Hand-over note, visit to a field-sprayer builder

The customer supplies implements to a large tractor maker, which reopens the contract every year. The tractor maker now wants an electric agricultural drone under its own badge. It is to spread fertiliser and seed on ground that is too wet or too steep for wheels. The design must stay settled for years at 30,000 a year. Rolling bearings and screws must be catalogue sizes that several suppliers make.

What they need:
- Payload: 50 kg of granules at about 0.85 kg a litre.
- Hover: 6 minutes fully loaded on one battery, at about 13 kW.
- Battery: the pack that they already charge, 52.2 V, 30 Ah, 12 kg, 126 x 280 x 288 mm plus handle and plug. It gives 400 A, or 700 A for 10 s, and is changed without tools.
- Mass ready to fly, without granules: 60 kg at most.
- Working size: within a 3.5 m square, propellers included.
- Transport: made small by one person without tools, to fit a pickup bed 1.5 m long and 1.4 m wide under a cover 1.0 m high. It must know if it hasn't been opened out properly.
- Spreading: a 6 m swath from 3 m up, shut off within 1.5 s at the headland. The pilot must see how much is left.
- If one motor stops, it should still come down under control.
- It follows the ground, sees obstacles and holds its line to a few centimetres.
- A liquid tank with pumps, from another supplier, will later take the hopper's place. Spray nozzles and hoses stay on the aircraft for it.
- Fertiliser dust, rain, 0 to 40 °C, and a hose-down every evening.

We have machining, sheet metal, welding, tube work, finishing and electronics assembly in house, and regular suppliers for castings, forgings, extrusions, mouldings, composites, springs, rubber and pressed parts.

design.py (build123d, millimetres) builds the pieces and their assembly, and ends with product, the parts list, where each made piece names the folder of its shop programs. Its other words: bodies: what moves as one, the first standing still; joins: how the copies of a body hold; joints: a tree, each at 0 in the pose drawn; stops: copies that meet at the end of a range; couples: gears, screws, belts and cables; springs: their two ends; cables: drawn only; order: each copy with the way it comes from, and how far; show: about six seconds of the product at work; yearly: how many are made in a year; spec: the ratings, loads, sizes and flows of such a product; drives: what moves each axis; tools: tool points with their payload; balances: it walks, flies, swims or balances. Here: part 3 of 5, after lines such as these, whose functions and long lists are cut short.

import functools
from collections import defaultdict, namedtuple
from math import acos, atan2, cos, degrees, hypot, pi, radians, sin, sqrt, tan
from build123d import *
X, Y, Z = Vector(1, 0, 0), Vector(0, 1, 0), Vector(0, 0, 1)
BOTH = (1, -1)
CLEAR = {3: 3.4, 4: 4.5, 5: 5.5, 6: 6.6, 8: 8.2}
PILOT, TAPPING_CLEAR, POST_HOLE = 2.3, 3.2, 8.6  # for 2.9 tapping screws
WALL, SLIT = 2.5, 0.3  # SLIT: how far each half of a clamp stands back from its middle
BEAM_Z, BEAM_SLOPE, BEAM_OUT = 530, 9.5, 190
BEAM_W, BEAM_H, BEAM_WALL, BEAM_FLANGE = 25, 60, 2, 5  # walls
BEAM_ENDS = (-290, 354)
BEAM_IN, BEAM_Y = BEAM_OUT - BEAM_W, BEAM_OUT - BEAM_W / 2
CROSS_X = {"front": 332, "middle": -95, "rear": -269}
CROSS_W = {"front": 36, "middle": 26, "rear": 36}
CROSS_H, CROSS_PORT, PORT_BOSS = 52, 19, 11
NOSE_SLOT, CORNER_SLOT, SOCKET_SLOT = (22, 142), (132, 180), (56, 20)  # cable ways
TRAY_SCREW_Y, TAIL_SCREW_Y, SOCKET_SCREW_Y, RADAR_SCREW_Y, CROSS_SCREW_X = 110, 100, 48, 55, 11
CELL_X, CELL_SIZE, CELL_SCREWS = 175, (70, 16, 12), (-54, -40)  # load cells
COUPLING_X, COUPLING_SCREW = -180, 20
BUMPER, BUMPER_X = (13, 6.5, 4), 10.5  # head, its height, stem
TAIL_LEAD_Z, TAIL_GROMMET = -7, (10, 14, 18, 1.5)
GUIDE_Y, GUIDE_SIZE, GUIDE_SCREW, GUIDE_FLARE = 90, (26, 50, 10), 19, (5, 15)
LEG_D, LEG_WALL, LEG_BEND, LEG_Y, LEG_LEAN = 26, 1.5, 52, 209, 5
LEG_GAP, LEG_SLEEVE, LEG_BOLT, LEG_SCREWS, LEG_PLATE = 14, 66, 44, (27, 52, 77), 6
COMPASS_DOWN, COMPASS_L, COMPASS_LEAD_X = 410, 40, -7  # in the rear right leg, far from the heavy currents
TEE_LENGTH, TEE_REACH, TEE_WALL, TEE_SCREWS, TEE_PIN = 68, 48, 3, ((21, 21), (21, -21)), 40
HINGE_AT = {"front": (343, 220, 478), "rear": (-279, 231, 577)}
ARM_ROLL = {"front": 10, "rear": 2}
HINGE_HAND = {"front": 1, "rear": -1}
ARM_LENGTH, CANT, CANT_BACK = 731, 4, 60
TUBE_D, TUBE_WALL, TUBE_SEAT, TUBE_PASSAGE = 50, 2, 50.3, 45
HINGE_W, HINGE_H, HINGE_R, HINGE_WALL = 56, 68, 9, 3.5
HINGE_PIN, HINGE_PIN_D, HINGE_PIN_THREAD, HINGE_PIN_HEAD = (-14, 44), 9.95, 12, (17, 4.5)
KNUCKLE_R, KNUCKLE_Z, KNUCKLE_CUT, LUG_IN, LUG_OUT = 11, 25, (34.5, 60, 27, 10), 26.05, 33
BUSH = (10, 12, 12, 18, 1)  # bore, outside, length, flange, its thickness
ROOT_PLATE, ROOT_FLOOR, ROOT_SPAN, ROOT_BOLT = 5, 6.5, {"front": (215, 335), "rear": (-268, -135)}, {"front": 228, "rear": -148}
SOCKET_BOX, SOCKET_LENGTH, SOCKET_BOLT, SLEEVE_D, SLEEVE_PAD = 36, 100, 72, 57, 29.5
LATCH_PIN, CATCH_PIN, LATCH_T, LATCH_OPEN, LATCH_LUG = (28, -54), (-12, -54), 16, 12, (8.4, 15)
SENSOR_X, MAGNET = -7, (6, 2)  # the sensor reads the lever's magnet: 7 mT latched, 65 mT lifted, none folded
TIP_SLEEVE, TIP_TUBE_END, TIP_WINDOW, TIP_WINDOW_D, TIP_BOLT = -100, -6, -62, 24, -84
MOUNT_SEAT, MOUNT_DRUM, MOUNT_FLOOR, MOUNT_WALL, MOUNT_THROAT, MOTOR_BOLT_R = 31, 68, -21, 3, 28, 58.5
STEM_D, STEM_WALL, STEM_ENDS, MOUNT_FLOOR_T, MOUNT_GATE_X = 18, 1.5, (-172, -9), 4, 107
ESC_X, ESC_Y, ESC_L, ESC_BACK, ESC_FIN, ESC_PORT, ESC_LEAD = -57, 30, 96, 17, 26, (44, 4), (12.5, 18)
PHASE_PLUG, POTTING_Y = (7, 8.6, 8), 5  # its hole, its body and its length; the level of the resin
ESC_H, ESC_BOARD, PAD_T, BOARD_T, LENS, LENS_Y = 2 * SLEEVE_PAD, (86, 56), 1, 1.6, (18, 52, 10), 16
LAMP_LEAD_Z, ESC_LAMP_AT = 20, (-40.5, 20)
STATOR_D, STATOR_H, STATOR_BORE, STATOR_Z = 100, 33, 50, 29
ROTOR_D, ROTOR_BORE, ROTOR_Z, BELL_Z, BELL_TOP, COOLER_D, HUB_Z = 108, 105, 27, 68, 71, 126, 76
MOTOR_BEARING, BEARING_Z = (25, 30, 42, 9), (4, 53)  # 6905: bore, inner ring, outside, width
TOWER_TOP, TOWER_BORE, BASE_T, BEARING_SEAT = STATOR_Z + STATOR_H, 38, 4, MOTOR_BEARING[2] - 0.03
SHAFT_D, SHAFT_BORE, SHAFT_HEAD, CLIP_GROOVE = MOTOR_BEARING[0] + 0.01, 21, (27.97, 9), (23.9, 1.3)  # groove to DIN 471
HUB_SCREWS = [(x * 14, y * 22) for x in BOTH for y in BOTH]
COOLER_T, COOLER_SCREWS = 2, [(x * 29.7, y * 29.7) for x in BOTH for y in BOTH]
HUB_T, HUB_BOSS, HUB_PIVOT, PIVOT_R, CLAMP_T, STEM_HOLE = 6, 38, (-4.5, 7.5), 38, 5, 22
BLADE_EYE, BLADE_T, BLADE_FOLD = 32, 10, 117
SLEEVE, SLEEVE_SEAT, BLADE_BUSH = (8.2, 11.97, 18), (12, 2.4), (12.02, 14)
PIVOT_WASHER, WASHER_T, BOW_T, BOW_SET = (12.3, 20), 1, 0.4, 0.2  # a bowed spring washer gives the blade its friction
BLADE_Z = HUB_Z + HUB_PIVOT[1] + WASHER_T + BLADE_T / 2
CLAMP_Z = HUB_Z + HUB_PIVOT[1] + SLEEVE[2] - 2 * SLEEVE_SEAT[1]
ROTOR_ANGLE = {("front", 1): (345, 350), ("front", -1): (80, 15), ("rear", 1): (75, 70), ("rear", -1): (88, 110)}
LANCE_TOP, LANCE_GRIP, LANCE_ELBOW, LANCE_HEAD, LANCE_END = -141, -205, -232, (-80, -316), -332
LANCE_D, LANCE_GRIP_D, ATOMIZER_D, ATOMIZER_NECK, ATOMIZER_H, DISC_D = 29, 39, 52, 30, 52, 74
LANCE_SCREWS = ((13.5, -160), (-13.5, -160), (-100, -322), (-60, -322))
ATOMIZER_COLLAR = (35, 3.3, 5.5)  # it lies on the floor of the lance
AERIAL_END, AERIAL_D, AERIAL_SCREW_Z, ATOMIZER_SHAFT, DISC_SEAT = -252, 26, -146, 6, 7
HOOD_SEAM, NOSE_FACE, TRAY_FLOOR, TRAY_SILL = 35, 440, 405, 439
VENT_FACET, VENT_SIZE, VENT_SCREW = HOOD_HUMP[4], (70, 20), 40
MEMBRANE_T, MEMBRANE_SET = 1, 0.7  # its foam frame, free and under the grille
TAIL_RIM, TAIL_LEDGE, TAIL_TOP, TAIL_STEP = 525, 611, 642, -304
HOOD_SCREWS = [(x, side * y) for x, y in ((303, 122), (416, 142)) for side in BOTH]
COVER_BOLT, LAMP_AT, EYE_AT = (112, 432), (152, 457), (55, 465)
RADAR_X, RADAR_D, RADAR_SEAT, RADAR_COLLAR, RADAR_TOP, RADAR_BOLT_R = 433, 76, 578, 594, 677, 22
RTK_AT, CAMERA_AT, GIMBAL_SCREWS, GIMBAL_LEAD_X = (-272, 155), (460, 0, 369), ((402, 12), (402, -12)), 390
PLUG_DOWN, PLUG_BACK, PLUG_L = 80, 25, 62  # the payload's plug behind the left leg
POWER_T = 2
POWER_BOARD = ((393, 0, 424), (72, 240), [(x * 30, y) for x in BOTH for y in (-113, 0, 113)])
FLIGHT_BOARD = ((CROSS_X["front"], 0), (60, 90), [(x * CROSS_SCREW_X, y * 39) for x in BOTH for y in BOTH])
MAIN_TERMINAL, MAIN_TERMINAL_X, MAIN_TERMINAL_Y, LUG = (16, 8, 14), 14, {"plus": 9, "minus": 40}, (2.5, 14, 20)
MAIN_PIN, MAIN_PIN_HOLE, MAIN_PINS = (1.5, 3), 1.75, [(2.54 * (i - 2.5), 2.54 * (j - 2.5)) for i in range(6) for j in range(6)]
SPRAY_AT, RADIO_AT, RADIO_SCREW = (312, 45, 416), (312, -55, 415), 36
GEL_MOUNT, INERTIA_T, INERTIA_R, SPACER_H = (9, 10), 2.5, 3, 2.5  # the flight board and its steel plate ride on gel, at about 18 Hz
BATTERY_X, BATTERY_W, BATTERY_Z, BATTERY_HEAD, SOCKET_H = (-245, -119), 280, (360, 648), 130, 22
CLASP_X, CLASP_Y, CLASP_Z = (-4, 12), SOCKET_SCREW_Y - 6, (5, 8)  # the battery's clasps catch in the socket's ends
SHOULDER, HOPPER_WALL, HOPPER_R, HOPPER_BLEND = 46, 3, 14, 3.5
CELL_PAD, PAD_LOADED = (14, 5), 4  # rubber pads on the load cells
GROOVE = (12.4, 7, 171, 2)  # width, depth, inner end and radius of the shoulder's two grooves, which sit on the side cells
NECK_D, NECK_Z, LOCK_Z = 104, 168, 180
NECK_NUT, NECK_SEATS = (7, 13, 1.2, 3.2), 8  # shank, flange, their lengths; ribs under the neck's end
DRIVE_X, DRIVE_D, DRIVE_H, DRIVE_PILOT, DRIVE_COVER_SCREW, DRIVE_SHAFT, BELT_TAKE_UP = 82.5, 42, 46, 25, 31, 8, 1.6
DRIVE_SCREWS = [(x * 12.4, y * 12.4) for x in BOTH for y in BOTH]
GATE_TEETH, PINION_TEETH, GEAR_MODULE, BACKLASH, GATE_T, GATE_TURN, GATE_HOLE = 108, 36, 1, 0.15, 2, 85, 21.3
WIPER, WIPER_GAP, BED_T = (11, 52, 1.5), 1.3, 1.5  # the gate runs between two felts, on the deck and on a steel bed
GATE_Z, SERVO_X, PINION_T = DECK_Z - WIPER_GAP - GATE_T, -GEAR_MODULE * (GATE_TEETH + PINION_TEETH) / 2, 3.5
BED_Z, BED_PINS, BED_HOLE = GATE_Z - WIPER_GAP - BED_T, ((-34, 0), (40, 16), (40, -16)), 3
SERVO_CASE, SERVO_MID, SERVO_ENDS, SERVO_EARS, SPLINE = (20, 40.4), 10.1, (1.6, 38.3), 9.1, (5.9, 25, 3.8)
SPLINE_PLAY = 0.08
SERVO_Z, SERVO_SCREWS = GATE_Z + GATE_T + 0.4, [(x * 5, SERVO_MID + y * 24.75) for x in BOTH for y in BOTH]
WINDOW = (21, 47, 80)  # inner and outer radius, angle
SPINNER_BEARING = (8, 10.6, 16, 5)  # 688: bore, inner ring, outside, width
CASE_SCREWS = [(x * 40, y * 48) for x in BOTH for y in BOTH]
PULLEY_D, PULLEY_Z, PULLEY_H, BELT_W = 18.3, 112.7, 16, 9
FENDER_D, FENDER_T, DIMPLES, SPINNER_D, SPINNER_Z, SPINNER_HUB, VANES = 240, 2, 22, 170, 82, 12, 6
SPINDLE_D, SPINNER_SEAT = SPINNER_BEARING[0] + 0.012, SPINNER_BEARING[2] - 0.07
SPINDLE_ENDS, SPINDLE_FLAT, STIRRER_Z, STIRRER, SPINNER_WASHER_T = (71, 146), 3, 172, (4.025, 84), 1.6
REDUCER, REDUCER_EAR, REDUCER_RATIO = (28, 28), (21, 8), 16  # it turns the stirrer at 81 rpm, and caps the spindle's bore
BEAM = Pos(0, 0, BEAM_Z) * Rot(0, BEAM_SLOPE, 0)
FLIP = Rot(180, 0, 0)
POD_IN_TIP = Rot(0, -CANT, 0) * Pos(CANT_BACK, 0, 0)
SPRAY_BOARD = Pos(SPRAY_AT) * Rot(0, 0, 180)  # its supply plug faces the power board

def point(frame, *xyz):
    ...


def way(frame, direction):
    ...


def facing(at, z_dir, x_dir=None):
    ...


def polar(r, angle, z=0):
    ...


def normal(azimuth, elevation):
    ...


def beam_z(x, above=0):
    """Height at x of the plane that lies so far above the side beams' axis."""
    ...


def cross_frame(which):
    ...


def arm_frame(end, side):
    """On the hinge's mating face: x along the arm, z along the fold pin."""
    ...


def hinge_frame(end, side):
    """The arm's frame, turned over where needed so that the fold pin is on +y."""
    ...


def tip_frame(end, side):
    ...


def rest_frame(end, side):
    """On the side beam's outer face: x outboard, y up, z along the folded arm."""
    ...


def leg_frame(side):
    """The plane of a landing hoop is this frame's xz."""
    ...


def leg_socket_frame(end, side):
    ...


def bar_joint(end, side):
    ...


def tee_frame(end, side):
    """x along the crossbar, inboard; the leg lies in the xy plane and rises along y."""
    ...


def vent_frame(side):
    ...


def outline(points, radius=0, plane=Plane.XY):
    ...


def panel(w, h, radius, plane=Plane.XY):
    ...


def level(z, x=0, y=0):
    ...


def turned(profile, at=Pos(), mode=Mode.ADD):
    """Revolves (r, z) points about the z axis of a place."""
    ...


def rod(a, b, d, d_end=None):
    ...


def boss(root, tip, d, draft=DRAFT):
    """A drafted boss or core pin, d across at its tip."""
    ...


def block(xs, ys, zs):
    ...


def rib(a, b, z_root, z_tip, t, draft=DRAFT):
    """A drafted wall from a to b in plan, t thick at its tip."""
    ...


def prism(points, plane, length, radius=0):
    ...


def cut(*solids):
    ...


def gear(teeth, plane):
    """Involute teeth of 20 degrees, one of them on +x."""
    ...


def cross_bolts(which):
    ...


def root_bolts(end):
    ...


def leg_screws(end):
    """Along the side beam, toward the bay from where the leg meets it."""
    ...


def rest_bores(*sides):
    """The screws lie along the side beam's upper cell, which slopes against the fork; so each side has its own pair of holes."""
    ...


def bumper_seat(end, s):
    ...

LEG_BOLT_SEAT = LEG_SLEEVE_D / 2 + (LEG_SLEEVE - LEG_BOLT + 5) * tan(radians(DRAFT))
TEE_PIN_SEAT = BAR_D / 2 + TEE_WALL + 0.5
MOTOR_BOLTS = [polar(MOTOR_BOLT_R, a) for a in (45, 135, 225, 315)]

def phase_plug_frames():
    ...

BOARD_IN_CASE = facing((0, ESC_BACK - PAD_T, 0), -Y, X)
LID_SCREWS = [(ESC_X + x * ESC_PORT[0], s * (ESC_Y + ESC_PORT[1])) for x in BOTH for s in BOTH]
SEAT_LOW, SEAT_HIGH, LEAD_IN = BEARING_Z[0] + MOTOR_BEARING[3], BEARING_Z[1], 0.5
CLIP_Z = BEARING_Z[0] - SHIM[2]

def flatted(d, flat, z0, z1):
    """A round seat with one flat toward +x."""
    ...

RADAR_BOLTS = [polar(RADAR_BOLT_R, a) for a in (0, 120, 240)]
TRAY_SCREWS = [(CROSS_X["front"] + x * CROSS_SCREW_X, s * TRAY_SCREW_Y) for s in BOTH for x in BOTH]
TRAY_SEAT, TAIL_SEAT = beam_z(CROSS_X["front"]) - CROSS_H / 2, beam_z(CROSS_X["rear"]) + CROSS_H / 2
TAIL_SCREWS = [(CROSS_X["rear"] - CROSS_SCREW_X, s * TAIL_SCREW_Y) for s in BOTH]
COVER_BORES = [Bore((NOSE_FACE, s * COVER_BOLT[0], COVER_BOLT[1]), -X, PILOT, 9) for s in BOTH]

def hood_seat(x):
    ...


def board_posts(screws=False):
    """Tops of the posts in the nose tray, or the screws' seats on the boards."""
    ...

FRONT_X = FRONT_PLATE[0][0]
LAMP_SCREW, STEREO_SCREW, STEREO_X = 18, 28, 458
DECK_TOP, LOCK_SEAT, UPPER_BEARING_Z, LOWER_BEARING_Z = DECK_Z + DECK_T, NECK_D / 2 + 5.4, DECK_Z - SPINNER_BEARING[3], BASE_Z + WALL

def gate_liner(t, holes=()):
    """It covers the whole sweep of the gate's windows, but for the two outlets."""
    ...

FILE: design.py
def make_gate_bed():
    return gate_liner(BED_T, BED_PINS)


def spline(plane, play=0):
    d, teeth, _ = SPLINE
    flank = ((-0.38, -0.25), (-0.12, 0), (0.12, 0), (0.38, -0.25))
    return outline([polar((d + play) / 2 + dr, 360 * (k + part) / teeth) for k in range(teeth) for part, dr in flank], plane=plane)


def make_gate_pinion():
    with BuildPart() as part:
        extrude(gear(PINION_TEETH, Plane.XY), PINION_T)
        extrude(spline(Plane.XY, SPLINE_PLAY), PINION_T, mode=Mode.SUBTRACT)
    return part.part


COVER_SHOULDER, COVER_CAP = 24, 41


def make_drive_cover():
    """A bell with two screw bosses, the motor's can, and a finned cap."""
    r, top, shoulder = DRIVE_D / 2, DRIVE_H + 4, COVER_SHOULDER
    screws = [Vector(0, s * DRIVE_COVER_SCREW) for s in BOTH]
    with BuildPart() as part:
        turned([(0, 0), (r + 5.2, 0), (r + 4.8, shoulder), (r + 3.2, shoulder + 5), (r + 3.1, COVER_CAP), (r + 4.6, COVER_CAP + 0.1), (r + 4.4, top - 1),
                (r + 3.4, top), (0, top)])
        add([rib(*screws, 0, shoulder - 2, 6), *[boss(p, p + Z * (shoulder - 1), 9.2, 0.5) for p in screws]])
        add([rib((x, -sqrt(r * r - x * x)), (x, sqrt(r * r - x * x)), top, top + 4, 1.4, 2) for x in range(-15, 16, 5)])
        turned([(0, 0), (r + 3.2, 0), (r + 2.8, shoulder - 0.5), (r + 1.3, shoulder + 4.5), (r + 1.1, top - 2.2), (0, top - 2.2)], mode=Mode.SUBTRACT)
        cut(*[boss(p + Z * shoulder, p + Z * WALL, 6, 0.5) for p in screws])
        with Locations(*screws):
            Hole(TAPPING_CLEAR / 2)
    return part.part


FENDER_DROOP = 6


def dimples(radius, up_to=-30):
    r, knee = FENDER_D / 2, SPINNER_D / 2 + 2
    first = Pos((r + knee) / 2, 0, -FENDER_DROOP / 2) * Rot(0, degrees(atan2(FENDER_DROOP, r - knee)), 0) * Pos(0, 0, 8)
    return [Rot(0, 0, 360 * (k + 0.5) / DIMPLES) * first * Solid.make_sphere(radius, angle1=-90, angle2=up_to) for k in range(DIMPLES)]


def make_fender():
    r, knee = FENDER_D / 2, SPINNER_D / 2 + 2
    with BuildPart() as part:
        turned([(WINDOW[1] + 3, 0), (knee, 0), (r - 0.3, -FENDER_DROOP), (r, -FENDER_DROOP - 4), (r - 2, -FENDER_DROOP - 4),
                (r - 2.2, 0.35 - FENDER_DROOP - FENDER_T), (knee, -FENDER_T), (WINDOW[1] + 3, -FENDER_T)])
        add(dimples(12.6, -47))
        cut(*dimples(10.6))
        with Locations(*CASE_SCREWS):
            Hole(CLEAR[4] / 2)
    return part.part


def make_spinner():
    r = SPINNER_D / 2
    with BuildPart() as part:
        turned([(0, 0), (26, 0), (26.1, -2.5), (27.9, -2.5), (28, 0), (r, 0), (r, WALL), (7.4, WALL), (7, SPINNER_HUB), (0, SPINNER_HUB)])
        for a in range(0, 360, 360 // VANES):
            add([rib(polar(18, a + 25), polar(r - 2, a), WALL, SPINNER_HUB - 1, 2), rib(polar(27, a + 14), polar(r - 2, a), 0, -2.4, 1.8)])
        cut(flatted(SPINNER_BEARING[0] + 0.1, SPINDLE_FLAT + 0.05, 0, SPINNER_HUB))
    return part.part


SPINDLE_SHOULDER = SPINNER_Z + 0.3  # the washer nips the spinner, then seats here
PULLEY_FLAT, SUN_FLAT = (PULLEY_Z + PULLEY_H - 12, PULLEY_Z + PULLEY_H), (DECK_TOP + 1, SPINDLE_ENDS[1])


def make_spindle():
    r, (z0, z1) = SPINDLE_D / 2, SPINDLE_ENDS
    with BuildPart() as part:
        turned([(0, z0), (2.3, z0), (3, z0 + 0.7), (3, SPINDLE_SHOULDER), (r - 0.3, SPINDLE_SHOULDER), (r, SPINDLE_SHOULDER + 0.3), (r, z1), (0, z1)])
        cut(*[block((SPINDLE_FLAT, r + 1), (-r, r), zs) for zs in ((SPINDLE_SHOULDER, SPINNER_Z + SPINNER_HUB), PULLEY_FLAT, SUN_FLAT)])
    return part.part


def make_stirrer():
    with BuildPart() as part:
        Cylinder(STIRRER[0] / 2, STIRRER[1])
    return part.part


# ---------------------------------------------------------------- bought parts

SCREWS = {"Frame bolt": "ISO4762 M6x45", "Root bolt": "ISO4762 M6x40", "Tube bolt": "ISO4762 M5x70", "Leg bolt": "ISO7380 M5x40",
          "Blade bolt": "ISO7380 M8x30", "Screw M6x16": "ISO7380 M6x16", "Screw M4x8": "ISO7380 M4x8", "Screw M4x10": "ISO7380 M4x10",
          "Screw M4x12": "ISO7380 M4x12", "Screw M4x16": "ISO7380 M4x16", "Screw M3x8": "ISO7380 M3x8", "Screw M3x10": "ISO7380 M3x10",
          "Screw M3x6": "ISO7380 M3x6", "Socket bolt": "ISO4762 M5x65", "Tapping screw": "TAPPING 2.9x9.5", "Case screw": "TAPPING 4.2x45"}
HEADS = {"ISO4762": {5: (8.5, 5), 6: (10, 6)}, "ISO7380": {3: (5.7, 1.65), 4: (7.6, 2.2), 5: (9.5, 2.75), 6: (10.5, 3.3), 8: (14, 4.4)},
         "TAPPING": {2.9: (5.5, 2.4), 4.2: (8, 3.5)}}


def revolved(profile):
    with BuildPart() as part:
        turned(profile)
    return part.part


def ring(bore, outside, z0, z1):
    return revolved([(bore / 2, z0), (outside / 2, z0), (outside / 2, z1), (bore / 2, z1)])


def make_screw(name):
    kind, size = SCREWS[name].split()
    d, length = map(float, size.lstrip("M").split("x"))
    head, high = HEADS[kind][d]
    crown = [(head / 2, 0.9 * high), (0.45 * head, high)] if kind == "ISO4762" else [(head / 2, 0.15 * high), (0.42 * head, 0.55 * high), (0.26 * head, high)]
    tip = [(0.1 * d, -length), (d / 2, 0.8 * d - length)] if kind == "TAPPING" else [(d / 2, -length)]
    with BuildPart() as part:
        turned([(0, -length), *tip, (d / 2, 0), (head / 2, 0), *crown, (0, high)])
        with BuildSketch(level(high)):
            RegularPolygon(0.32 * d, 6, major_radius=False)
        extrude(amount=-0.55 * high, mode=Mode.SUBTRACT)
    return part.part


def make_nut(d, flats, high):
    with BuildPart() as part:
        with BuildSketch():
            RegularPolygon(flats / 2, 6, major_radius=False)
            Circle(d / 2, mode=Mode.SUBTRACT)
        extrude(amount=high)
    return part.part


def make_lock_nut(d, flats, high):
    r, edge = flats / 2, d / 10
    with BuildPart() as part:
        add(make_nut(d, flats, high + 3 * edge))
        turned([(0, 0), (r - 0.02, 0), (1.17 * r, edge), (1.17 * r, high - edge), (r - 0.02, high), (0.94 * r, high), (0.92 * r, high + 2 * edge),
                (0.8 * r, high + 3 * edge), (0, high + 3 * edge)], mode=Mode.INTERSECT)
    return part.part


def make_knurled_pin(d, length):
    r, knurl = d / 2, d / 2 + 0.04
    return revolved([(0, 0), (0.4 * d, 0), (r, d / 10), (r, length - 6), (knurl, length - 5.5), (knurl, length - d / 10), (0.4 * d, length), (0, length)])


def make_inner_ring(sizes):
    return ring(sizes[0], sizes[1], 0, sizes[3])


def make_outer_ring(sizes):
    """With its balls and its seals, which stand back from the faces."""
    r, outside, w = sizes[1] / 2 + 0.05, sizes[2] / 2, sizes[3]
    land = outside - (outside - r) / 3
    return revolved([(r, 0.3), (land, 0.3), (land, 0), (outside, 0), (outside, w), (land, w), (land, w - 0.3), (r, w - 0.3)])


def make_hinge_bush():
    bore, outside, length, flange, t = BUSH
    return revolved([(bore / 2, t), (flange / 2, t), (flange / 2, 0), (outside / 2, 0), (outside / 2, t - length), (bore / 2, t - length)])


CIRCLIP_T = 1.2  # ring thickness
CIRCLIP_LUG = 4.4  # height of the lugs, across the ring
CIRCLIP_B = 3  # ring's width opposite the gap
CIRCLIP_HOLE = 2  # plier holes
CIRCLIP_WIDE = 4  # width of a lug, along the ring
CIRCLIP_GAP = 4.2  # gap between the lugs, fitted


def make_circlip_ring():
    inner = CLIP_GROOVE[0] / 2  # it sits on the groove's floor
    across = CIRCLIP_GAP / 2 + CIRCLIP_WIDE / 2  # from the middle to a plier hole
    with BuildPart() as ring:
        with BuildSketch() as flat:
            with Locations((0, 0.2 * CIRCLIP_B)):
                Circle(inner + 0.8 * CIRCLIP_B)  # off centre: the ring thins towards its lugs
            with Locations((-across, -0.6 * inner), (across, -0.6 * inner)):
                Rectangle(CIRCLIP_WIDE, inner + CIRCLIP_LUG, align=(Align.CENTER, Align.MAX))
            Circle(inner + CIRCLIP_LUG, mode=Mode.INTERSECT)
            Circle(inner, mode=Mode.SUBTRACT)
            Rectangle(CIRCLIP_GAP, inner + 2 * CIRCLIP_LUG, align=(Align.CENTER, Align.MAX), mode=Mode.SUBTRACT)
            fillet(flat.vertices(), 0.15 * CIRCLIP_B)
            down = sqrt((inner + CIRCLIP_LUG - CIRCLIP_HOLE) ** 2 - across**2)
            with Locations((-across, -down), (across, -down)):
                Circle(CIRCLIP_HOLE / 2, mode=Mode.SUBTRACT)  # for the pliers
        extrude(amount=CIRCLIP_T)
    return ring.part


def make_arm_tube(end):
    tip = Pos(ARM_LENGTH - CANT_BACK, 0, 0)
    with BuildPart() as part:
        add(rod((SOCKET_BOX, 0, 0), point(tip, TIP_TUBE_END, 0, 0), TUBE_D))
        cut(rod((0, 0, 0), tip.position, TUBE_D - 2 * TUBE_WALL), rod(point(tip, TIP_WINDOW, -30, 0), point(tip, TIP_WINDOW, 30, 0), TIP_WINDOW_D),
            rod(point(tip, TIP_BOLT, 0, -30), point(tip, TIP_BOLT, 0, 30), CLEAR[5]))
        with BuildSketch(level(0, SOCKET_BOLT)):  # the slot takes the tip's roll to either side
            SlotCenterToCenter(TUBE_D * sin(radians(ARM_ROLL[end])), CLEAR[5], rotation=90)
        extrude(amount=30, both=True, mode=Mode.SUBTRACT)
    return part.part


def make_stator():
    with BuildPart() as part:
        turned([(STATOR_BORE / 2, 0), (33, 0), (34, -3), (47, -3), (48, 0), (STATOR_D / 2, 0), (STATOR_D / 2, STATOR_H), (48, STATOR_H),
                (47, STATOR_H + 3), (34, STATOR_H + 3), (33, STATOR_H), (STATOR_BORE / 2, STATOR_H)])
        with PolarLocations(42, 24, 7.5):
            Box(20, 2, 3 * STATOR_H, mode=Mode.SUBTRACT)
    return part.part


def make_magnet_ring():
    with BuildPart() as part:
        add(ring(ROTOR_BORE + 0.06, ROTOR_D, ROTOR_Z, BELL_Z))
        with BuildSketch(level(STATOR_Z)):
            with PolarLocations(STATOR_D / 2 + 1.7, 28):
                Rectangle(2.4, 9.5)
        extrude(amount=STATOR_H)
    return part.part


def make_aerial():
    r, bore = AERIAL_D / 2, STEM_D / 2 + 0.1
    with BuildPart() as part:
        turned([(0, AERIAL_END), (4, AERIAL_END), (6, AERIAL_END + 3), (8.5, STEM_ENDS[0] - 12), (r - 2, STEM_ENDS[0] - 2), (r, AERIAL_SCREW_Z - 4),
                (r, LANCE_TOP), (bore, LANCE_TOP), (bore, STEM_ENDS[0]), (0, STEM_ENDS[0])], Rot(0, 0, 180))
        cut(rod((0, 0, AERIAL_SCREW_Z), (AERIAL_D, 0, AERIAL_SCREW_Z), 3))
    return part.part


def make_atomizer_motor():
    r, neck, bore, (collar, under, top) = ATOMIZER_D / 2, ATOMIZER_NECK / 2, ATOMIZER_SHAFT / 2 + 0.05, ATOMIZER_COLLAR
    with BuildPart() as part:
        turned([(0, 6), (neck - 1, 6), (collar / 2, top), (collar / 2, under), (neck, under), (neck, 0), (r, 0), (r, -34), (r - 1.5, -35), (r - 1.5, -38), (r, -39), (r - 2, -ATOMIZER_H),
                (bore, -ATOMIZER_H), (bore, 10 - ATOMIZER_H), (0, 10 - ATOMIZER_H)])
        add([rod((r - 4, 0, -44), (r + 16, 0, -44), 9), rod((r + 16, 0, -50), (r + 16, 0, -14), 12)])  # anti-drip valve
    return part.part


def flat_shaft(d, z0, z1, flat_depth, flat_length, tapped=0):
    with BuildPart() as part:
        add(rod((0, 0, z0), (0, 0, z1), d))
        cut(block((d / 2 - flat_depth, d), (-d, d), (z0, z0 + flat_length)))
        if tapped:
            cut(rod((0, 0, z0), (0, 0, z0 + tapped), 3))
    return part.part


def make_lock_sensor():
    return revolved([(0, -1.2), (3.5, -1.2), (3.5, 0), (2.5, 0), (2.5, 8), (0, 8)])

def make_load_cell():
    length, w, h = CELL_SIZE
    with BuildPart() as part:
        add(block((8 - length, 8), (-w / 2, w / 2), (0, h)))
        cut(block((-32, 8), (-w, w), (0, 1)), *[rod((x, -w, 6.5), (x, w, 6.5), 8) for x in (-22, -16)], rod((0, 0, 0), (0, 0, h), 4))
        with Locations(*[(x, 0) for x in CELL_SCREWS]):
            Hole(CLEAR[4] / 2)
    return part.part


def make_cell_pad():
    d, h = CELL_PAD
    return revolved([(0, 0), (d / 2, 0), (0.42 * d, -h), (0, -h)])


def make_cell_buffer():
    d, h = CELL_PAD[0], CELL_PAD[1] + GROOVE[1]
    return revolved([(0, -8), (2, -8), (2, 0), (d / 2, 0), (0.42 * d, h), (0, h)])


def make_bumper():
    head, high, stem = BUMPER
    return revolved([(0, high), (2.5, high), (head / 2 - 1, high - 1.2), (head / 2, 0), (stem / 2, 0), (stem / 2, -stem), (stem / 2 + 0.8, -stem), (1, -stem - 2), (0, -stem - 2)])


def make_hose_coupling():
    with BuildPart() as part:
        extrude(panel(14, 2 * COUPLING_SCREW + 12, 5), WALL)
        with Locations((0, COUPLING_SCREW), (0, -COUPLING_SCREW)):
            Hole(CLEAR[4] / 2)
        add([rod((0, 0, 0), (0, 0, 10), 11), rod((-14, 0, 12), (10, 0, 12), 13), rod((10, 0, 12), (24, 0, 12), 19)])
    return part.part


BLADES_Y = range(-35, 36, 10)


def make_battery_socket():
    with BuildPart() as part:
        extrude(panel(CROSS_W["rear"], 2 * SOCKET_SCREW_Y + 14, 3), WALL)
        extrude(panel(CROSS_W["rear"] - 2, 2 * CLASP_Y, 3), SOCKET_H)
        cut(*[block((CLASP_X[0] - 1, CLASP_X[1] + 1), (s * (CLASP_Y - 1.2), s * CLASP_Y), (CLASP_Z[0] - 0.5, CLASP_Z[1] + 0.2)) for s in BOTH])
        extrude(panel(SOCKET_SLOT[1] - 1, SOCKET_SLOT[0] - 12, 5), -CROSS_H / 2 - 4)
        add([block((-9, 9), (y - 1, y + 1), (SOCKET_H, SOCKET_H + 12)) for y in BLADES_Y])
        with Locations(*[(-CROSS_SCREW_X, s * SOCKET_SCREW_Y) for s in BOTH]):
            Hole(CLEAR[4] / 2)
    return part.part


def make_battery():
    (x0, x1), (z0, z1), seat, socket_x = BATTERY_X, BATTERY_Z, TAIL_SEAT + SOCKET_H, CROSS_X["rear"]
    mid, guide_x, guide_z = (x0 + x1) / 2, CROSS_X["middle"] - CROSS_W["middle"] / 2, beam_z(CROSS_X["middle"])
    with BuildPart() as part:
        extrude(panel(x1 - x0, BATTERY_W, 16, level(z0, mid)), z1 - z0)
        chamfer(part.edges().group_by(Axis.Z)[0] + part.edges().group_by(Axis.Z)[-1], 6)
        extrude(panel(80, BATTERY_HEAD, 6, level(seat, socket_x + 20)), z1 + 2 - seat)
        cut(*[block((socket_x - 9.2, socket_x + 9.2), (y - 1, y + 1), (seat, seat + 13)) for y in BLADES_Y])
        for s in BOTH:
            cut(*[block((mid + x - 4, mid + x + 4), (s * (BATTERY_W / 2 - 3), s * BATTERY_W), (z0 + 22, z1 - 60)) for x in range(-36, 37, 18)])
            clasp = [(0.2, SOCKET_H), (0.2, CLASP_Z[1]), (-0.7, CLASP_Z[1]), (0.4, CLASP_Z[0]), (1.7, CLASP_Z[0]), (1.7, SOCKET_H)]
            add(prism([(s * (CLASP_Y + y), TAIL_SEAT + z) for y, z in clasp], Plane.YZ.offset(socket_x + CLASP_X[0]), CLASP_X[1] - CLASP_X[0]))
            half = GUIDE_SIZE[0] / 2 - WALL - 0.3
            floor = guide_z - GUIDE_SIZE[1] / 2 + 5.85
            runner = [(k * y, z) for k in BOTH for y, z in ((half - 2, floor), (half, floor + 5), (half, guide_z + 34))[::k]]
            add(prism([(s * GUIDE_Y + y, z) for y, z in runner], Plane.YZ.offset(x1 - 1), guide_x - WALL - 0.3 - (x1 - 1)))
        extrude(outline([(-92, z1 - 10), (-72, z1 + 26), (72, z1 + 26), (92, z1 - 10), (74, z1 - 10), (62, z1 + 14), (-62, z1 + 14), (-74, z1 - 10)], 3,
                        Plane.YZ.offset(mid)), 13, both=True)
        add(rod((mid + 38, 0, z1), (mid + 38, 0, z1 + 2), 18))  # power button
        extrude(panel(18, 50, 4, level(z1, socket_x + 20)), 4)  # key that opens the clasps
    return part.part


def make_front_radar():
    with BuildPart() as part:
        Cone(RADAR_D / 2, RADAR_D / 2 - 2, RADAR_TOP - RADAR_SEAT - WALL, align=(Align.CENTER, Align.CENTER, Align.MIN))
        fillet(part.edges().sort_by(Axis.Z)[-1], 5)
        cut(*[rod(p, p + Z * 10, 4) for p in RADAR_BOLTS])
    return part.part


def make_rear_radar():
    with BuildPart() as part:
        add(block((-52, 0), (-44, 44), (-58, 26)))
        fillet(part.edges(), 8)
        add(block((-WALL, 0), (-RADAR_SCREW_Y - 7, RADAR_SCREW_Y + 7), (-9, 9)))
        cut(*[rod((-5, s * RADAR_SCREW_Y, 0), (0, s * RADAR_SCREW_Y, 0), CLEAR[4]) for s in BOTH])
    return part.part


def make_rtk_aerial():
    return revolved([(0, -10), (6, -10), (6, 0), (23, 0), (22, 12), (19, 15), (18, 44), (15, 48), (0, 48)])


def make_payload_plug():
    with BuildPart() as part:
        add(ring(LEG_D, LEG_D + 3, 4, 20))
        cut(block((-LEG_D, 0), (0.7 - LEG_D / 2, LEG_D / 2 - 0.7), (0, 22)))
        turned([(0, 0), (6, 0), (10.6, 3), (10.6, 22), (9, 23), (9, 26), (11, 27), (11, 42), (9, 43), (9, 52), (5, PLUG_L), (0, PLUG_L)], Pos(PLUG_BACK, 0, 0))
    return part.part


def make_head_lamp():
    with BuildPart() as part:
        extrude(panel(36, 62, 7), 11, taper=6)
        for s in BOTH:
            turned([(0, 9), (7, 9), (9.5, 11), (0, 11)], Pos(0, s * 14, 0), Mode.SUBTRACT)
            with Locations((0, s * 14, 7)):
                Sphere(6)
            cut(rod((0, s * LAMP_SCREW, 0), (0, s * LAMP_SCREW, 7), 3))
    return part.part


def make_stereo_camera():
    with BuildPart() as part:
        extrude(panel(2 * EYE_AT[0] + 22, 22, 4), -WALL)
        extrude(panel(36, 20, 3), -12)
        for s in BOTH:
            turned([(0, 0), (7.5, 0), (7.5, 24), (5.5, 24), (5, 22), (0, 23)], Pos(s * EYE_AT[0], 0, 0))
            cut(rod((s * STEREO_SCREW, 0, -WALL), (s * STEREO_SCREW, 0, 0), TAPPING_CLEAR))
    return part.part


def make_gimbal_yoke():
    top, back = TRAY_FLOOR - CAMERA_AT[2], GIMBAL_SCREWS[0][0] - CAMERA_AT[0]
    with BuildPart() as part:
        extrude(panel(34, 40, 5, level(top, back - 4)), -WALL)
        extrude(outline([(back + 6, top - 1), (back + 16, top - 1), (-24, 24), (-32, 10), (back + 6, top - 12)], 2, Plane.XZ), 19, both=True)
        add(rod((-29, -36, 17), (-29, 26, 17), 13))
        for y0, y1, d in ((-38, -20, 40), (20, 27, 28)):
            add(rod((0, y0, 0), (0, y1, 0), d))
            extrude(outline([(-33, 13), (-26, 22), (4, 10), (-6, -9)], plane=Plane.XZ.offset(-y1 + 1)), y1 - y0 - 3)
        cut(rod((0, -26, 0), (0, 25, 0), 8.1), *[rod((back, y, top - WALL), (back, y, top), TAPPING_CLEAR) for _, y in GIMBAL_SCREWS])
    return part.part


def make_pilot_camera():
    with BuildPart() as part:
        Box(34, 39.6, 30)
        fillet(part.edges(), 5)
        add([rod((0, -25.8, 0), (0, 24.8, 0), 8), rod((16, 0, 0), (22, 0, 0), 19, 17)])
    return part.part


def make_radio():
    with BuildPart() as part:
        extrude(panel(36, 2 * RADIO_SCREW + 8, 3), BOARD_T)
        extrude(panel(36, 2 * RADIO_SCREW - 10, 3), 16)
        cut(*[block((x - 1.2, x + 1.2), (-40, 40), (12, 16)) for x in range(-12, 13, 6)])
        with Locations((0, RADIO_SCREW), (0, -RADIO_SCREW)):
            Hole(TAPPING_CLEAR / 2)
    return part.part


def make_drive_motor():
    r, pilot, bore = DRIVE_D / 2, DRIVE_PILOT / 2, DRIVE_SHAFT / 2 + 0.05
    with BuildPart() as part:
        turned([(0, 5), (bore, 5), (bore, -2.5), (pilot, -2.5), (pilot, 0), (r, 0), (r, DRIVE_H), (0, DRIVE_H)])
        cut(*[rod((*p, 0), (*p, 8), 4) for p in DRIVE_SCREWS])
    return part.part


def make_gate_servo():
    with BuildPart() as part:
        extrude(panel(*SERVO_CASE, 1, level(SERVO_ENDS[0], 0, SERVO_MID)), SERVO_ENDS[1] - SERVO_ENDS[0])
        extrude(panel(SERVO_CASE[0], 54.5, 1.6, level(SERVO_EARS, 0, SERVO_MID)), WALL)
        add(rod((0, 0, 0), (0, 0, SERVO_ENDS[0]), 13))
        cut(rod((0, 0, 0), (0, 0, 2.1), SPLINE[0] + 0.1))
        with Locations(*SERVO_SCREWS):
            Hole(TAPPING_CLEAR / 2)  # in the ears' eyelets
    return part.part


def make_servo_shaft():
    d, _, length = SPLINE
    with BuildPart() as part:
        extrude(spline(level(-length)), length - 0.4)
        add(rod((0, 0, -0.4), (0, 0, 2), d + 0.02))
        Hole(1.5)
    return part.part


SET_SCREW_Z = PULLEY_H - 2.7


def make_pulley():
    r, bore = PULLEY_D / 2, SPINDLE_D + 0.01
    with BuildPart() as part:
        turned([(bore / 2, 0), (5.2, 0), (5.2, 0.3), (r + 2, 0.3), (r + 2, 0.8), (r, 0.8), (r, BELT_W + 1.2), (r + 2, BELT_W + 1.2), (r + 2, BELT_W + 1.7),
                (8, BELT_W + 1.7), (8, PULLEY_H - 0.3), (5.2, PULLEY_H - 0.3), (5.2, PULLEY_H), (bore / 2, PULLEY_H)])
        cut(rod((0, 0, SET_SCREW_Z), (9, 0, SET_SCREW_Z), 3))
    return part.part


def make_belt():
    with BuildPart() as part:
        with BuildSketch(level(1, DRIVE_X / 2)):
            SlotCenterToCenter(DRIVE_X, PULLEY_D + 2.6)
            SlotCenterToCenter(DRIVE_X, PULLEY_D + 0.04, mode=Mode.SUBTRACT)
        extrude(amount=BELT_W)
    return part.part


def make_reducer():
    (d, h), (ear, seat) = REDUCER, REDUCER_EAR
    with BuildPart() as part:
        with BuildSketch(level(seat)):
            SlotCenterToCenter(2 * ear, 8)
        extrude(amount=WALL)
        turned([(0, 0), (d / 2, 0), (d / 2, h - 5), (6, h), (0, h)])
        turned([(0, 0), (11, 0), (11, 16), (4.05, 16), (4.05, h), (0, h)], mode=Mode.SUBTRACT)
        with Locations((ear, 0), (-ear, 0)):
            Hole(TAPPING_CLEAR / 2)
    return part.part


def make_reducer_sun():
    with BuildPart() as part:
        add(rod(Z * 2, Z * 10.5, 12))
        cut(flatted(SPINNER_BEARING[0] - 0.01, SPINDLE_FLAT, 2, 10.5))
    return part.part


def make_reducer_carrier():
    z = STIRRER_Z - DECK_TOP
    with BuildPart() as part:
        turned([(0, 11), (10.9, 11), (10.9, 15.9), (4, 15.9), (4, z + 5.5), (3.5, z + 6), (0, z + 6)])
        cut(rod((0, -5, z), (0, 5, z), round(STIRRER[0])))
    return part.part


NECK_NUT_SEAT = sqrt((NECK_D / 2 - HOPPER_WALL) ** 2 - (NECK_NUT[1] / 2) ** 2)


def make_neck_nut():
    shank, flange, t, length = NECK_NUT
    return revolved([(2.5, t), (flange / 2, t), (flange / 2, 0), (shank / 2 + 0.04, 0), (shank / 2 + 0.04, -length), (2.5, -length)])


def make_bowed_washer():
    """As fitted, and BOW_SET more."""
    r, rise = PIVOT_WASHER[1] / 2, CLAMP_Z - BLADE_Z - BLADE_T / 2 - WASHER_T - BOW_T + BOW_SET
    with BuildPart() as part:
        with BuildSketch(Plane.XZ):
            with BuildLine():
                for z in (0, BOW_T):
                    ThreePointArc((-r, z), (0, z + rise), (r, z))
                for x in (-r, r):
                    Line((x, 0), (x, BOW_T))
            make_face()
        extrude(amount=r, both=True)
        add(ring(PIVOT_WASHER[0], PIVOT_WASHER[1] - 0.2, -1, 3), mode=Mode.INTERSECT)
    return part.part


def make_phase_plug():
    hole, body, length = PHASE_PLUG
    r = hole / 2
    return revolved([(0, length), (r - 0.5, length), (r + 0.3, length - 2), (r + 0.3, 1.5), (body / 2, 1.5), (body / 2, 0), (r, 0), (r, -WALL),
                     (r + 0.4, -WALL), (r - 0.5, -WALL - 1.5), (0, -WALL - 1.5)])


def make_main_terminal():
    w, h, stud = MAIN_TERMINAL
    with BuildPart() as part:
        extrude(panel(w, w, 0.5), h)
        add(rod(Z * h, Z * (h + stud), 8))
        with BuildSketch():
            with Locations(*MAIN_PINS):
                Circle(MAIN_PIN[0] / 2)
        extrude(amount=-MAIN_PIN[1])
    return part.part


def make_main_lug():
    t, reach, high = LUG
    with BuildPart() as part:
        with BuildSketch():
            Circle(8)
            Rectangle(reach + 1, 12, align=(Align.MAX, Align.CENTER))
            Circle(4.2, mode=Mode.SUBTRACT)
        extrude(amount=t)
        turned([(0, 0.5), (3, 0.5), (5.5, 5), (5.5, high), (4.4, high), (4.4, high - 2), (0, high - 2)], Pos(-reach, 0, 0))
    return part.part


def make_gel_mount():
    r, h = GEL_MOUNT[0] / 2, GEL_MOUNT[1]
    return revolved([(0, -5), (1.5, -5), (1.5, 0), (r, 0), (r, 1), (r - 1, h / 2), (r, h - 1), (r, h), (1.5, h), (1.5, h - 4.5), (0, h - 4.5)])


def make_compass():
    r = LEG_D / 2 - LEG_WALL - 0.1
    return revolved([(0, 0), (r, 0), (r, COMPASS_L - 2), (r - 2, COMPASS_L), (0, COMPASS_L)])


def make_vent_membrane():
    with BuildPart() as part:
        with BuildSketch():
            RectangleRounded(*VENT_SIZE, 3)
            SlotCenterToCenter(2 * VENT_SCREW, 8)
            with GridLocations(2 * VENT_SCREW, 0, 2, 1):
                Circle(TAPPING_CLEAR / 2, mode=Mode.SUBTRACT)
        extrude(amount=MEMBRANE_T)
    return part.part


def make_lock_knob():
    return revolved([(0, -12), (2.5, -12), (2.5, 0), (5, 0), (5, 7), (10, 7), (10, 12), (0, 12)])


def make_grommet(sizes, wall):
    bore, groove, flange = (d / 2 for d in sizes[:3])
    t = sizes[3]
    return revolved([(bore, t), (flange, t), (flange, 0), (groove, 0), (groove, -wall), (groove + 0.8, -wall), (groove, -wall - t), (bore, -wall - t)])


def make_stem_bush():
    r = STEM_D / 2 - STEM_WALL
    return revolved([(r - 1, -8), (r - 0.02, -8), (r - 0.02, 0), (r + 1, 0), (r + 1, 1), (r - 0.2, 1), (r - 1, 0)])


def make_gland():
    with BuildPart() as part:
        add(make_nut(12, 15, 3.5))
        turned([(3, -8), (6, -8), (6, 5.5), (8.35, 5.5), (8.35, 16), (6, 22), (3, 22)])
    return part.part


def make_arm_lamp():
    with BuildPart() as part:
        extrude(panel(13.4, 46, 2), 1.6)
        with BuildSketch(level(1.6)):
            with GridLocations(0, 13, 1, 3):
                Rectangle(5, 5)
        extrude(amount=1.6)
        add(rod((ESC_LEAD[0] - LENS_Y, -LAMP_LEAD_Z, 0), (ESC_LEAD[0] - LENS_Y, -LAMP_LEAD_Z, -WALL - 0.5), 4.9))  # bush of its lead
    return part.part


def make_thermal_pad():
    with BuildPart() as part:
        extrude(panel(*ESC_BOARD, 2), PAD_T)
    return part.part


# ---------------------------------------------------------------- where each copy sits, and in which order it is fitted

PLACES, BODIES = defaultdict(list), defaultdict(list, frame=[])
ORDER, JOINS, JOINTS, STOPS, SPRINGS, COUPLES, DRIVES, CABLES = ([] for _ in range(8))
SIDE = {1: "left", -1: "right"}
CORNERS = [(end, side) for end in HINGE_AT for side in BOTH]
ROTOR_SPIN = {}


def put(steps, piece, *places, body="frame", way_in=None, travel=45, **words):
    """Fits copies of a piece in one step; they come in along their own z unless way_in says otherwise."""
    names = []
    for place in places:
        PLACES[piece].append(place)
        names.append(f"{piece}-{len(PLACES[piece])}")
    BODIES[body] += names
    steps.append({"put": names, **(words or {"from": way_in or way(places[0], Z), "travel": travel})})
    return names[0] if len(names) == 1 else names


def fit(steps, group, inner, way_in, travel):
    steps += [{"group": group, "steps": inner}, {"put": ["@" + group], "from": way_in, "travel": travel}]


def join(a, b, how):
    JOINS.append([a, b, how])
    return a


def hinge(name, on, frame, **words):
    JOINTS.append({"name": name, "type": "hinge", "on": on, "moves": name, "at": frame.position, "axis": way(frame, Z), **words})


def drive(joint, fixed, moving, rated, peak, speed):
    DRIVES.append({"joint": joint, "by": [fixed, moving], "rated": rated, "peak": peak, "speed": speed})


def fit_frame():
    put(ORDER, "Side beam", BEAM * Pos(0, BEAM_Y, 0))
    for which in CROSS_X:
        put(ORDER, f"{which.title()} beam", cross_frame(which), way_in=-Y)
    put(ORDER, "Side beam", BEAM * Pos(0, -BEAM_Y, 0), way_in=-Y)
    for side in BOTH:
        put(ORDER, "Root bolt", *[facing(p + Y * (side * BEAM_OUT), Y * side) for p in cross_bolts("middle")])
    for end, side in CORNERS:
        steps, at, out = [], hinge_frame(end, side), Y * side
        root = put(steps, f"{end.title()} {SIDE[side]} root", arm_frame(end, side))
        for turn in (Pos(), FLIP):
            join(put(steps, "Hinge bush", at * Pos(*HINGE_PIN) * turn * Pos(0, 0, KNUCKLE_Z)), root, "press")
        join(put(steps, "Catch pin", at * Pos(*CATCH_PIN, -LATCH_LUG[1])), root, "press")
        put(steps, "Lock sensor", at * facing((SENSOR_X, -HINGE_W / 2 - 0.12, 0), Y), way_in=way(at, -Y), travel=10)
        fit(ORDER, f"{end} {SIDE[side]} root", steps, out, 60)
        put(ORDER, "Frame bolt", *[facing(p + out * (BEAM_OUT + ROOT_FLOOR), out) for p in cross_bolts(end)], travel=70)
        put(ORDER, "Root bolt", *[facing(p + out * (BEAM_OUT + ROOT_PLATE), out) for p in root_bolts(end)])
        put(ORDER, "Nut M6", *[facing(p + out * BEAM_IN, -out) for p in root_bolts(end)])


COMPASS = leg_socket_frame("rear", -1) * Pos(0, 0, COMPASS_DOWN)


def fit_landing_gear():
    hoops = {}
    for side in BOTH:
        steps = []
        hoops[side] = put(steps, "Landing hoop", leg_frame(side))
        for end in HINGE_AT:
            at = leg_socket_frame(end, side)
            if (end, side) == ("rear", -1):
                join(put(steps, "Compass", COMPASS, way_in=way(at, -Z), travel=COMPASS_DOWN + COMPASS_L), hoops[side], "glue")
            join(put(steps, f"{end.title()} {SIDE[side]} leg socket", at, way_in=way(at, -Z), travel=60), hoops[side], "glue")
            for piece, s in (("Leg bolt", side), ("Nut M5", -side)):
                put(steps, piece, at * facing((0, s * LEG_BOLT_SEAT, LEG_BOLT), Y * s))
        fit(ORDER, f"{SIDE[side]} hoop", steps, -Z, 60)
        put(ORDER, "Screw M6x16", *[BEAM * facing((x, side * BEAM_Y, -BEAM_H / 2 - LEG_PLATE), -Z) for end in HINGE_AT for x in leg_screws(end)], travel=18)
    for end in HINGE_AT:
        middle = bar_joint(end, 1)
        put(ORDER, "Crossbar", facing((middle.X, 0, middle.Z), way(tee_frame(end, 1), Z), Y))
        for side in BOTH:
            at = tee_frame(end, side)
            join(put(ORDER, "Tee back", at, way_in=way(at, -Z)), hoops[side], "clamp")
            join(put(ORDER, "Tee cap", at), hoops[side], "clamp")
            put(ORDER, "Tapping screw", *[at * Pos(*p, TEE_WALL) for p in TEE_SCREWS], at * Pos(TEE_PIN, 0, TEE_PIN_SEAT))


CELLS = [BEAM * Pos(CELL_X, s * BEAM_Y, BEAM_H / 2) for s in BOTH] + [cross_frame("middle") * Pos(0, 0, CROSS_H / 2) * Rot(0, 0, 90)]
COUPLINGS = {s: BEAM * facing((COUPLING_X, s * BEAM_IN, 0), Y * -s, X) for s in BOTH}
PAYLOAD_PLUG = leg_socket_frame("rear", 1) * Pos(0, 0, PLUG_DOWN)
REAR_RADAR = cross_frame("rear") * Pos(-CROSS_W["rear"] / 2, 0, -12)


def fit_frame_fittings():
    for end, side in CORNERS:
        at = rest_frame(end, side)
        rest = put(ORDER, f"{end.title()} arm rest", at, way_in=Y * side)
        for s in BOTH:
            join(put(ORDER, "Bumper", at * bumper_seat(end, s), travel=12), rest, "snap")  # the arm squeezes past it by 1.7, and by 0.5 at home
        put(ORDER, "Screw M4x10", *[at * facing(b.at, X) for b in rest_bores(side)], travel=11)
    for at in CELLS:
        cell = put(ORDER, "Load cell", at)
        put(ORDER, "Screw M4x16", *[at * Pos(x, 0, CELL_SIZE[2]) for x in CELL_SCREWS])
    put(ORDER, "Cell buffer", *[at * Pos(0, 0, CELL_SIZE[2]) for at in CELLS[:2]])
    join(put(ORDER, "Cell pad", at * Pos(0, 0, CELL_SIZE[2]) * FLIP, way_in=Z), cell, "glue")
    for side in BOTH:
        for x, out in zip(BEAM_ENDS, (-X, X)):
            join(put(ORDER, "Beam plug", BEAM * facing((x, side * BEAM_Y, 0), out, Y), travel=12), f"Side beam-{BOTH.index(side) + 1}", "press")
        put(ORDER, "Hose coupling", COUPLINGS[side])
        put(ORDER, "Screw M4x8", *[COUPLINGS[side] * Pos(0, s * COUPLING_SCREW, WALL) for s in BOTH])
        at = cross_frame("rear") * facing((-CROSS_W["rear"] / 2, side * TAIL_SCREW_Y, TAIL_LEAD_Z), -X)
        join(put(ORDER, "Tail grommet", at, travel=12), "Rear beam-1", "snap")
        at = cross_frame("middle") * facing((-CROSS_W["middle"] / 2, side * GUIDE_Y, 0), -X, -Y)
        put(ORDER, "Battery guide", at)
        put(ORDER, "Screw M4x8", *[at * Pos(s * GUIDE_SCREW, 0, WALL) for s in BOTH])
    at = Pos(CROSS_X["rear"], 0, TAIL_SEAT)
    put(ORDER, "Battery socket", at)
    put(ORDER, "Screw M4x10", *[at * Pos(-CROSS_SCREW_X, s * SOCKET_SCREW_Y, WALL) for s in BOTH])
    join(put(ORDER, "Payload plug", PAYLOAD_PLUG, way_in=way(PAYLOAD_PLUG, X), travel=25), "Landing hoop-1", "snap")
    put(ORDER, "Rear radar", REAR_RADAR, way_in=-X)
    put(ORDER, "Screw M4x8", *[REAR_RADAR * facing((-WALL, s * RADAR_SCREW_Y, 0), -X) for s in BOTH])
    steps = []
    put(steps, "Tail cover", Pos())
    put(steps, "RTK aerial", *[Pos(RTK_AT[0], s * RTK_AT[1], TAIL_TOP) for s in BOTH])
    put(steps, "Panel nut", *[facing((RTK_AT[0], s * RTK_AT[1], TAIL_TOP - WALL), -Z) for s in BOTH])
    fit(ORDER, "tail", steps, Z, 140)
    put(ORDER, "Screw M4x10", *[Pos(*p, TAIL_SEAT + WALL) for p in TAIL_SCREWS], travel=60)


FLIGHT_AT = Vector(*FLIGHT_BOARD[0], TRAY_SEAT + CROSS_H + GEL_MOUNT[1] + INERTIA_T + SPACER_H)
MAIN_TERMINALS = {(pole, side): Pos(POWER_BOARD[0]) * Pos(MAIN_TERMINAL_X, side * y, POWER_T) for pole, y in MAIN_TERMINAL_Y.items() for side in BOTH}


def fit_nose():
    put(ORDER, "Gel mount", *[Pos(*FLIGHT_BOARD[0], TRAY_SEAT + CROSS_H) * Pos(*p) for p in FLIGHT_BOARD[2]])
    put(ORDER, "Inertia plate", Pos(FLIGHT_AT - Z * (SPACER_H + INERTIA_T)))
    put(ORDER, "Spacer", *[Pos(FLIGHT_AT) * Pos(*p, -SPACER_H) for p in FLIGHT_BOARD[2]])
    put(ORDER, "Flight board", Pos(FLIGHT_AT))
    put(ORDER, "Screw M3x10", *[Pos(FLIGHT_AT) * Pos(*p, BOARD_T) for p in FLIGHT_BOARD[2]])
    steps = []
    put(steps, "Nose tray", Pos())
    for piece, at in (("Power board", Pos(POWER_BOARD[0])), ("Driver board", SPRAY_BOARD), ("Radio", Pos(RADIO_AT))):
        put(steps, piece, at, travel=16)
    put(steps, "Tapping screw", *[Pos(p) for p in board_posts(screws=True)])
    for terminal in put(steps, "Main terminal", *MAIN_TERMINALS.values()):
        join(terminal, "Power board-1", "solder")
    unit = []
    yoke, camera = put(unit, "Gimbal yoke", Pos(CAMERA_AT)), put(unit, "Pilot camera", Pos(CAMERA_AT), body="camera tilt")
    steps.append({"put": [yoke, camera], "from": -Z, "travel": 30})
    put(steps, "Tapping screw", *[facing((*p, TRAY_FLOOR - WALL), -Z) for p in GIMBAL_SCREWS])
    hinge("camera tilt", "frame", facing(CAMERA_AT, Y), range=[-15, 90])
    drive("camera tilt", yoke, camera, 0.05, 0.1, 90)
    fit(ORDER, "nose tray", steps, -Z, 90)
    put(ORDER, "Screw M4x10", *[facing((*p, TRAY_SEAT - WALL), -Z) for p in TRAY_SCREWS], travel=60)
    for piece, z in (("Main lug", 0), ("Nut M8", LUG[0])):
        put(ORDER, piece, *[at * Pos(0, 0, MAIN_TERMINAL[1] + z) for at in MAIN_TERMINALS.values()], travel=20)
    steps, at = [], Pos(RADAR_X, 0, RADAR_SEAT)
    put(steps, "Nose hood", Pos())
    for side in BOTH:
        put(steps, "Vent membrane", vent_frame(side))
        put(steps, "Vent grille", vent_frame(side) * Pos(0, 0, MEMBRANE_SET))
        put(steps, "Tapping screw", *[vent_frame(side) * Pos(s * VENT_SCREW, 0, MEMBRANE_SET + WALL) for s in BOTH])
    put(steps, "Radar collar", at)
    put(steps, "Front radar", at * Pos(0, 0, WALL))
    put(steps, "Screw M4x12", *[at * facing(p - Z * WALL, -Z) for p in RADAR_BOLTS])
    fit(ORDER, "nose hood", steps, Z, 90)
    put(ORDER, "Tapping screw", *[facing((x, y, hood_seat(x) - WALL), -Z) for x, y in HOOD_SCREWS], travel=125)
    steps, at = [], facing((STEREO_X, 0, EYE_AT[1]), X, Y)
    put(steps, "Front cover", Pos())
    put(steps, "Stereo camera", at, way_in=-X)
    put(steps, "Tapping screw", *[at * facing((s * STEREO_SCREW, 0, -WALL), -Z) for s in BOTH])
    for side in BOTH:
        at = facing((FRONT_X, side * LAMP_AT[0], LAMP_AT[1]), X, Y)
        put(steps, "Head lamp", at)
        put(steps, "Screw M3x8", *[at * facing((0, s * LAMP_SCREW, -WALL), -Z) for s in BOTH])
    fit(ORDER, "front cover", steps, normal(0, -BEAM_SLOPE), 80)
    put(ORDER, "Tapping screw", *[facing(Vector(b.at) + X * WALL, X) for b in COVER_BORES])


def motor_frame(end, side, s):
    return tip_frame(end, side) * POD_IN_TIP * (Pos() if s > 0 else FLIP) * Pos(0, 0, MOUNT_SEAT)


def rotor_name(end, side, s):
    return f"{end} {SIDE[side]} {'upper' if s > 0 else 'lower'} rotor"


def rotor_frame(end, side, s):
    return motor_frame(end, side, s) * Rot(0, 0, s * ROTOR_ANGLE[end, side][s < 0])


def fit_motor(arm_steps, arm, end, side, s):
    at, spun, rotor = motor_frame(end, side, s), rotor_frame(end, side, s), rotor_name(end, side, s)
    steps, bell_steps, up = [], [], way(at, Z)
    base, inner_rings = put(steps, "Motor base", at, body=arm), []
    for z, way_in in zip(BEARING_Z, (-up, up)):
        if inner_rings:
            put(steps, "Bearing spacer", at * Pos(0, 0, SEAT_LOW), body=rotor, travel=55)
        outer = join(put([], "Motor bearing outer", at * Pos(0, 0, z), body=arm), base, "press")  # with retaining compound, which holds it when hot
        inner_rings.append(put([], "Motor bearing inner", at * Pos(0, 0, z), body=rotor))
        steps.append({"put": [outer, inner_rings[-1]], "from": way_in, "travel": 25})
    stator = join(put(steps, "Stator", at * Pos(0, 0, STATOR_Z), body=arm), base, "press")
    bell = put(bell_steps, "Rotor bell", spun, body=rotor)
    shaft = join(put(bell_steps, "Motor shaft", spun, body=rotor, travel=80), bell, "press")
    magnets = join(put(bell_steps, "Magnet ring", spun, body=rotor, way_in=-up, travel=80), bell, "glue")
    fit(steps, rotor + " bell", bell_steps, up, 80)
    for inner in inner_rings:
        join(inner, shaft, "press")
    put(steps, "Shim", spun * Pos(0, 0, CLIP_Z), body=rotor, way_in=-up, travel=10)  # chosen from 0.2 to 0.8 to fill the stack
    join(put(steps, "Circlip", spun * Pos(0, 0, CLIP_Z - CIRCLIP_T), body=rotor, way_in=-up, travel=10), shaft, "snap")
    fit(arm_steps, rotor + " motor", steps, up, 40)
    put(arm_steps, "Screw M4x12", *[at * Pos(p + Z * BASE_T) for p in MOTOR_BOLTS], body=arm, travel=85)
    hinge(rotor, arm, facing(at.position, up * s))
    drive(rotor, stator, magnets, 12, 18, 2500 * 6)
    ROTOR_SPIN[rotor] = -s * side * HINGE_HAND[end]


def fit_propeller(steps, end, side, s):
    at, rotor = rotor_frame(end, side, s), rotor_name(end, side, s)
    put(steps, "Cooling cover", at, body=rotor, travel=80)
    put(steps, "Screw M3x6", *[at * Pos(*p, HUB_Z) for p in COOLER_SCREWS], body=rotor)
    put(steps, "Blade hub", at * Pos(0, 0, HUB_Z), body=rotor, travel=80)
    put(steps, "Screw M4x16", *[at * Pos(*p, HUB_Z + HUB_T) for p in HUB_SCREWS], body=rotor)
    pivots = [at * Rot(0, 0, a) * Pos(PIVOT_R, 0, 0) for a in (0, 180)]
    on_pivots = lambda piece, z: put(steps, piece, *[p * Pos(0, 0, z) for p in pivots], body=rotor)
    on_pivots("Pivot sleeve", HUB_Z + HUB_PIVOT[1] - SLEEVE_SEAT[1])
    washers = on_pivots("Friction washer", HUB_Z + HUB_PIVOT[1])
    for k, pivot in enumerate(pivots):
        name, upright, inner = f"{rotor} blade {k + 1}", pivot * Pos(0, 0, BLADE_Z) * (Pos() if s > 0 else FLIP), []
        blade = put(inner, "CCW blade" if ROTOR_SPIN[rotor] > 0 else "CW blade", upright, body=name)
        join(put(inner, "Blade bush", upright, body=name, travel=15), blade, "press")
        fit(steps, name, inner, way(at, Z), 45)
        hinge(name, rotor, upright, range=[-BLADE_FOLD, BLADE_FOLD], holds_by=[washers[k], blade])
    on_pivots("Friction washer", BLADE_Z + BLADE_T / 2)
    on_pivots("Bowed washer", BLADE_Z + BLADE_T / 2 + WASHER_T)
    put(steps, "Upper clamp" if s > 0 else "Lower clamp", at * Pos(0, 0, CLAMP_Z), body=rotor, travel=60)
    put(steps, "Blade bolt", *[p * Pos(0, 0, CLAMP_Z + CLAMP_T) for p in pivots], body=rotor)


def controller_frame(end, side, s):
    """y points away from the arm."""
    return tip_frame(end, side) * (Pos() if s > 0 else FLIP) * Pos(ESC_X, ESC_Y, 0)

def fit_controllers(arm_steps, arm, end, side):
    """Each is a sealed module; it is plugged to the arm's cable at the tube's window, and to the motor's three leads."""
    tip = tip_frame(end, side)
    lid = lambda turn: tip * turn * Pos(0, 0, SLEEVE_PAD)
    for s in BOTH:
        at, name, inner, on_pad = controller_frame(end, side, s), rotor_name(end, side, s), [], []
        case = put(inner, "Controller case", at, body=arm)
        pad = join(put(on_pad, "Thermal pad", at * BOARD_IN_CASE * Pos(0, 0, -PAD_T), body=arm), case, "glue")
        join(put(on_pad, "Controller board", at * BOARD_IN_CASE, body=arm), pad, "glue")
        fit(inner, name + " board", on_pad, way(at, Z), ESC_H + 5)
        for plug in put(inner, "Phase plug", *[at * place for place in phase_plug_frames()], body=arm, travel=10):
            join(plug, case, "snap")
        lens = "Red lamp lens" if end == "front" else "Green lamp lens"
        for piece in ("Arm lamp", lens):
            join(put(inner, piece, at * facing((-ESC_L / 2, LENS_Y, 0), -X, Y), body=arm), case, "glue")
        join(put(inner, "Potting", at, body=arm, in_place="poured"), case, "glue")
        fit(arm_steps, name + " controller", inner, way(at, Y), 40)
    for turn in (FLIP, Pos()):
        put(arm_steps, "Controller lid", lid(turn), body=arm)
        put(arm_steps, "Screw M4x10", *[lid(turn) * Pos(*p, WALL) for p in LID_SCREWS], body=arm)
    put(arm_steps, "Tube bolt", lid(Pos()) * Pos(TIP_BOLT, 0, WALL), body=arm, travel=75)
    put(arm_steps, "Nut M5", lid(FLIP) * Pos(TIP_BOLT, 0, WALL), body=arm)


def fit_lance(steps, arm, pod, stem, side):
    name, at, unit = f"{SIDE[side]} atomizer", pod * Pos(LANCE_HEAD[0], 0, LANCE_END), []
    back = join(put(steps, "Lance back", pod, body=arm, way_in=way(pod, -Y)), stem, "clamp")
    motor = put([], "Atomizer motor", at, body=arm)
    shaft = put([], "Atomizer shaft", at * Pos(0, 0, -ATOMIZER_H), body=name)
    unit.append({"put": [motor, shaft]})
    put(unit, "Atomizer disc", at * Pos(0, 0, -ATOMIZER_H - 4), body=name, way_in=way(at, -Z))
    put(unit, "Screw M3x6", at * facing((0, 0, -ATOMIZER_H - 13), -Z), body=name)
    fit(steps, name, unit, way(pod, Y), 60)
    cap = join(put(steps, "Lance cap", pod, body=arm, way_in=way(pod, Y)), stem, "clamp")
    join(back, motor, "clamp")
    join(cap, motor, "clamp")
    put(steps, "Tapping screw", *[pod * facing((x, WALL, z), Y) for x, z in LANCE_SCREWS], body=arm)
    hinge(name, arm, at)
    drive(name, motor, shaft, 0.04, 0.15, 15000 * 6)
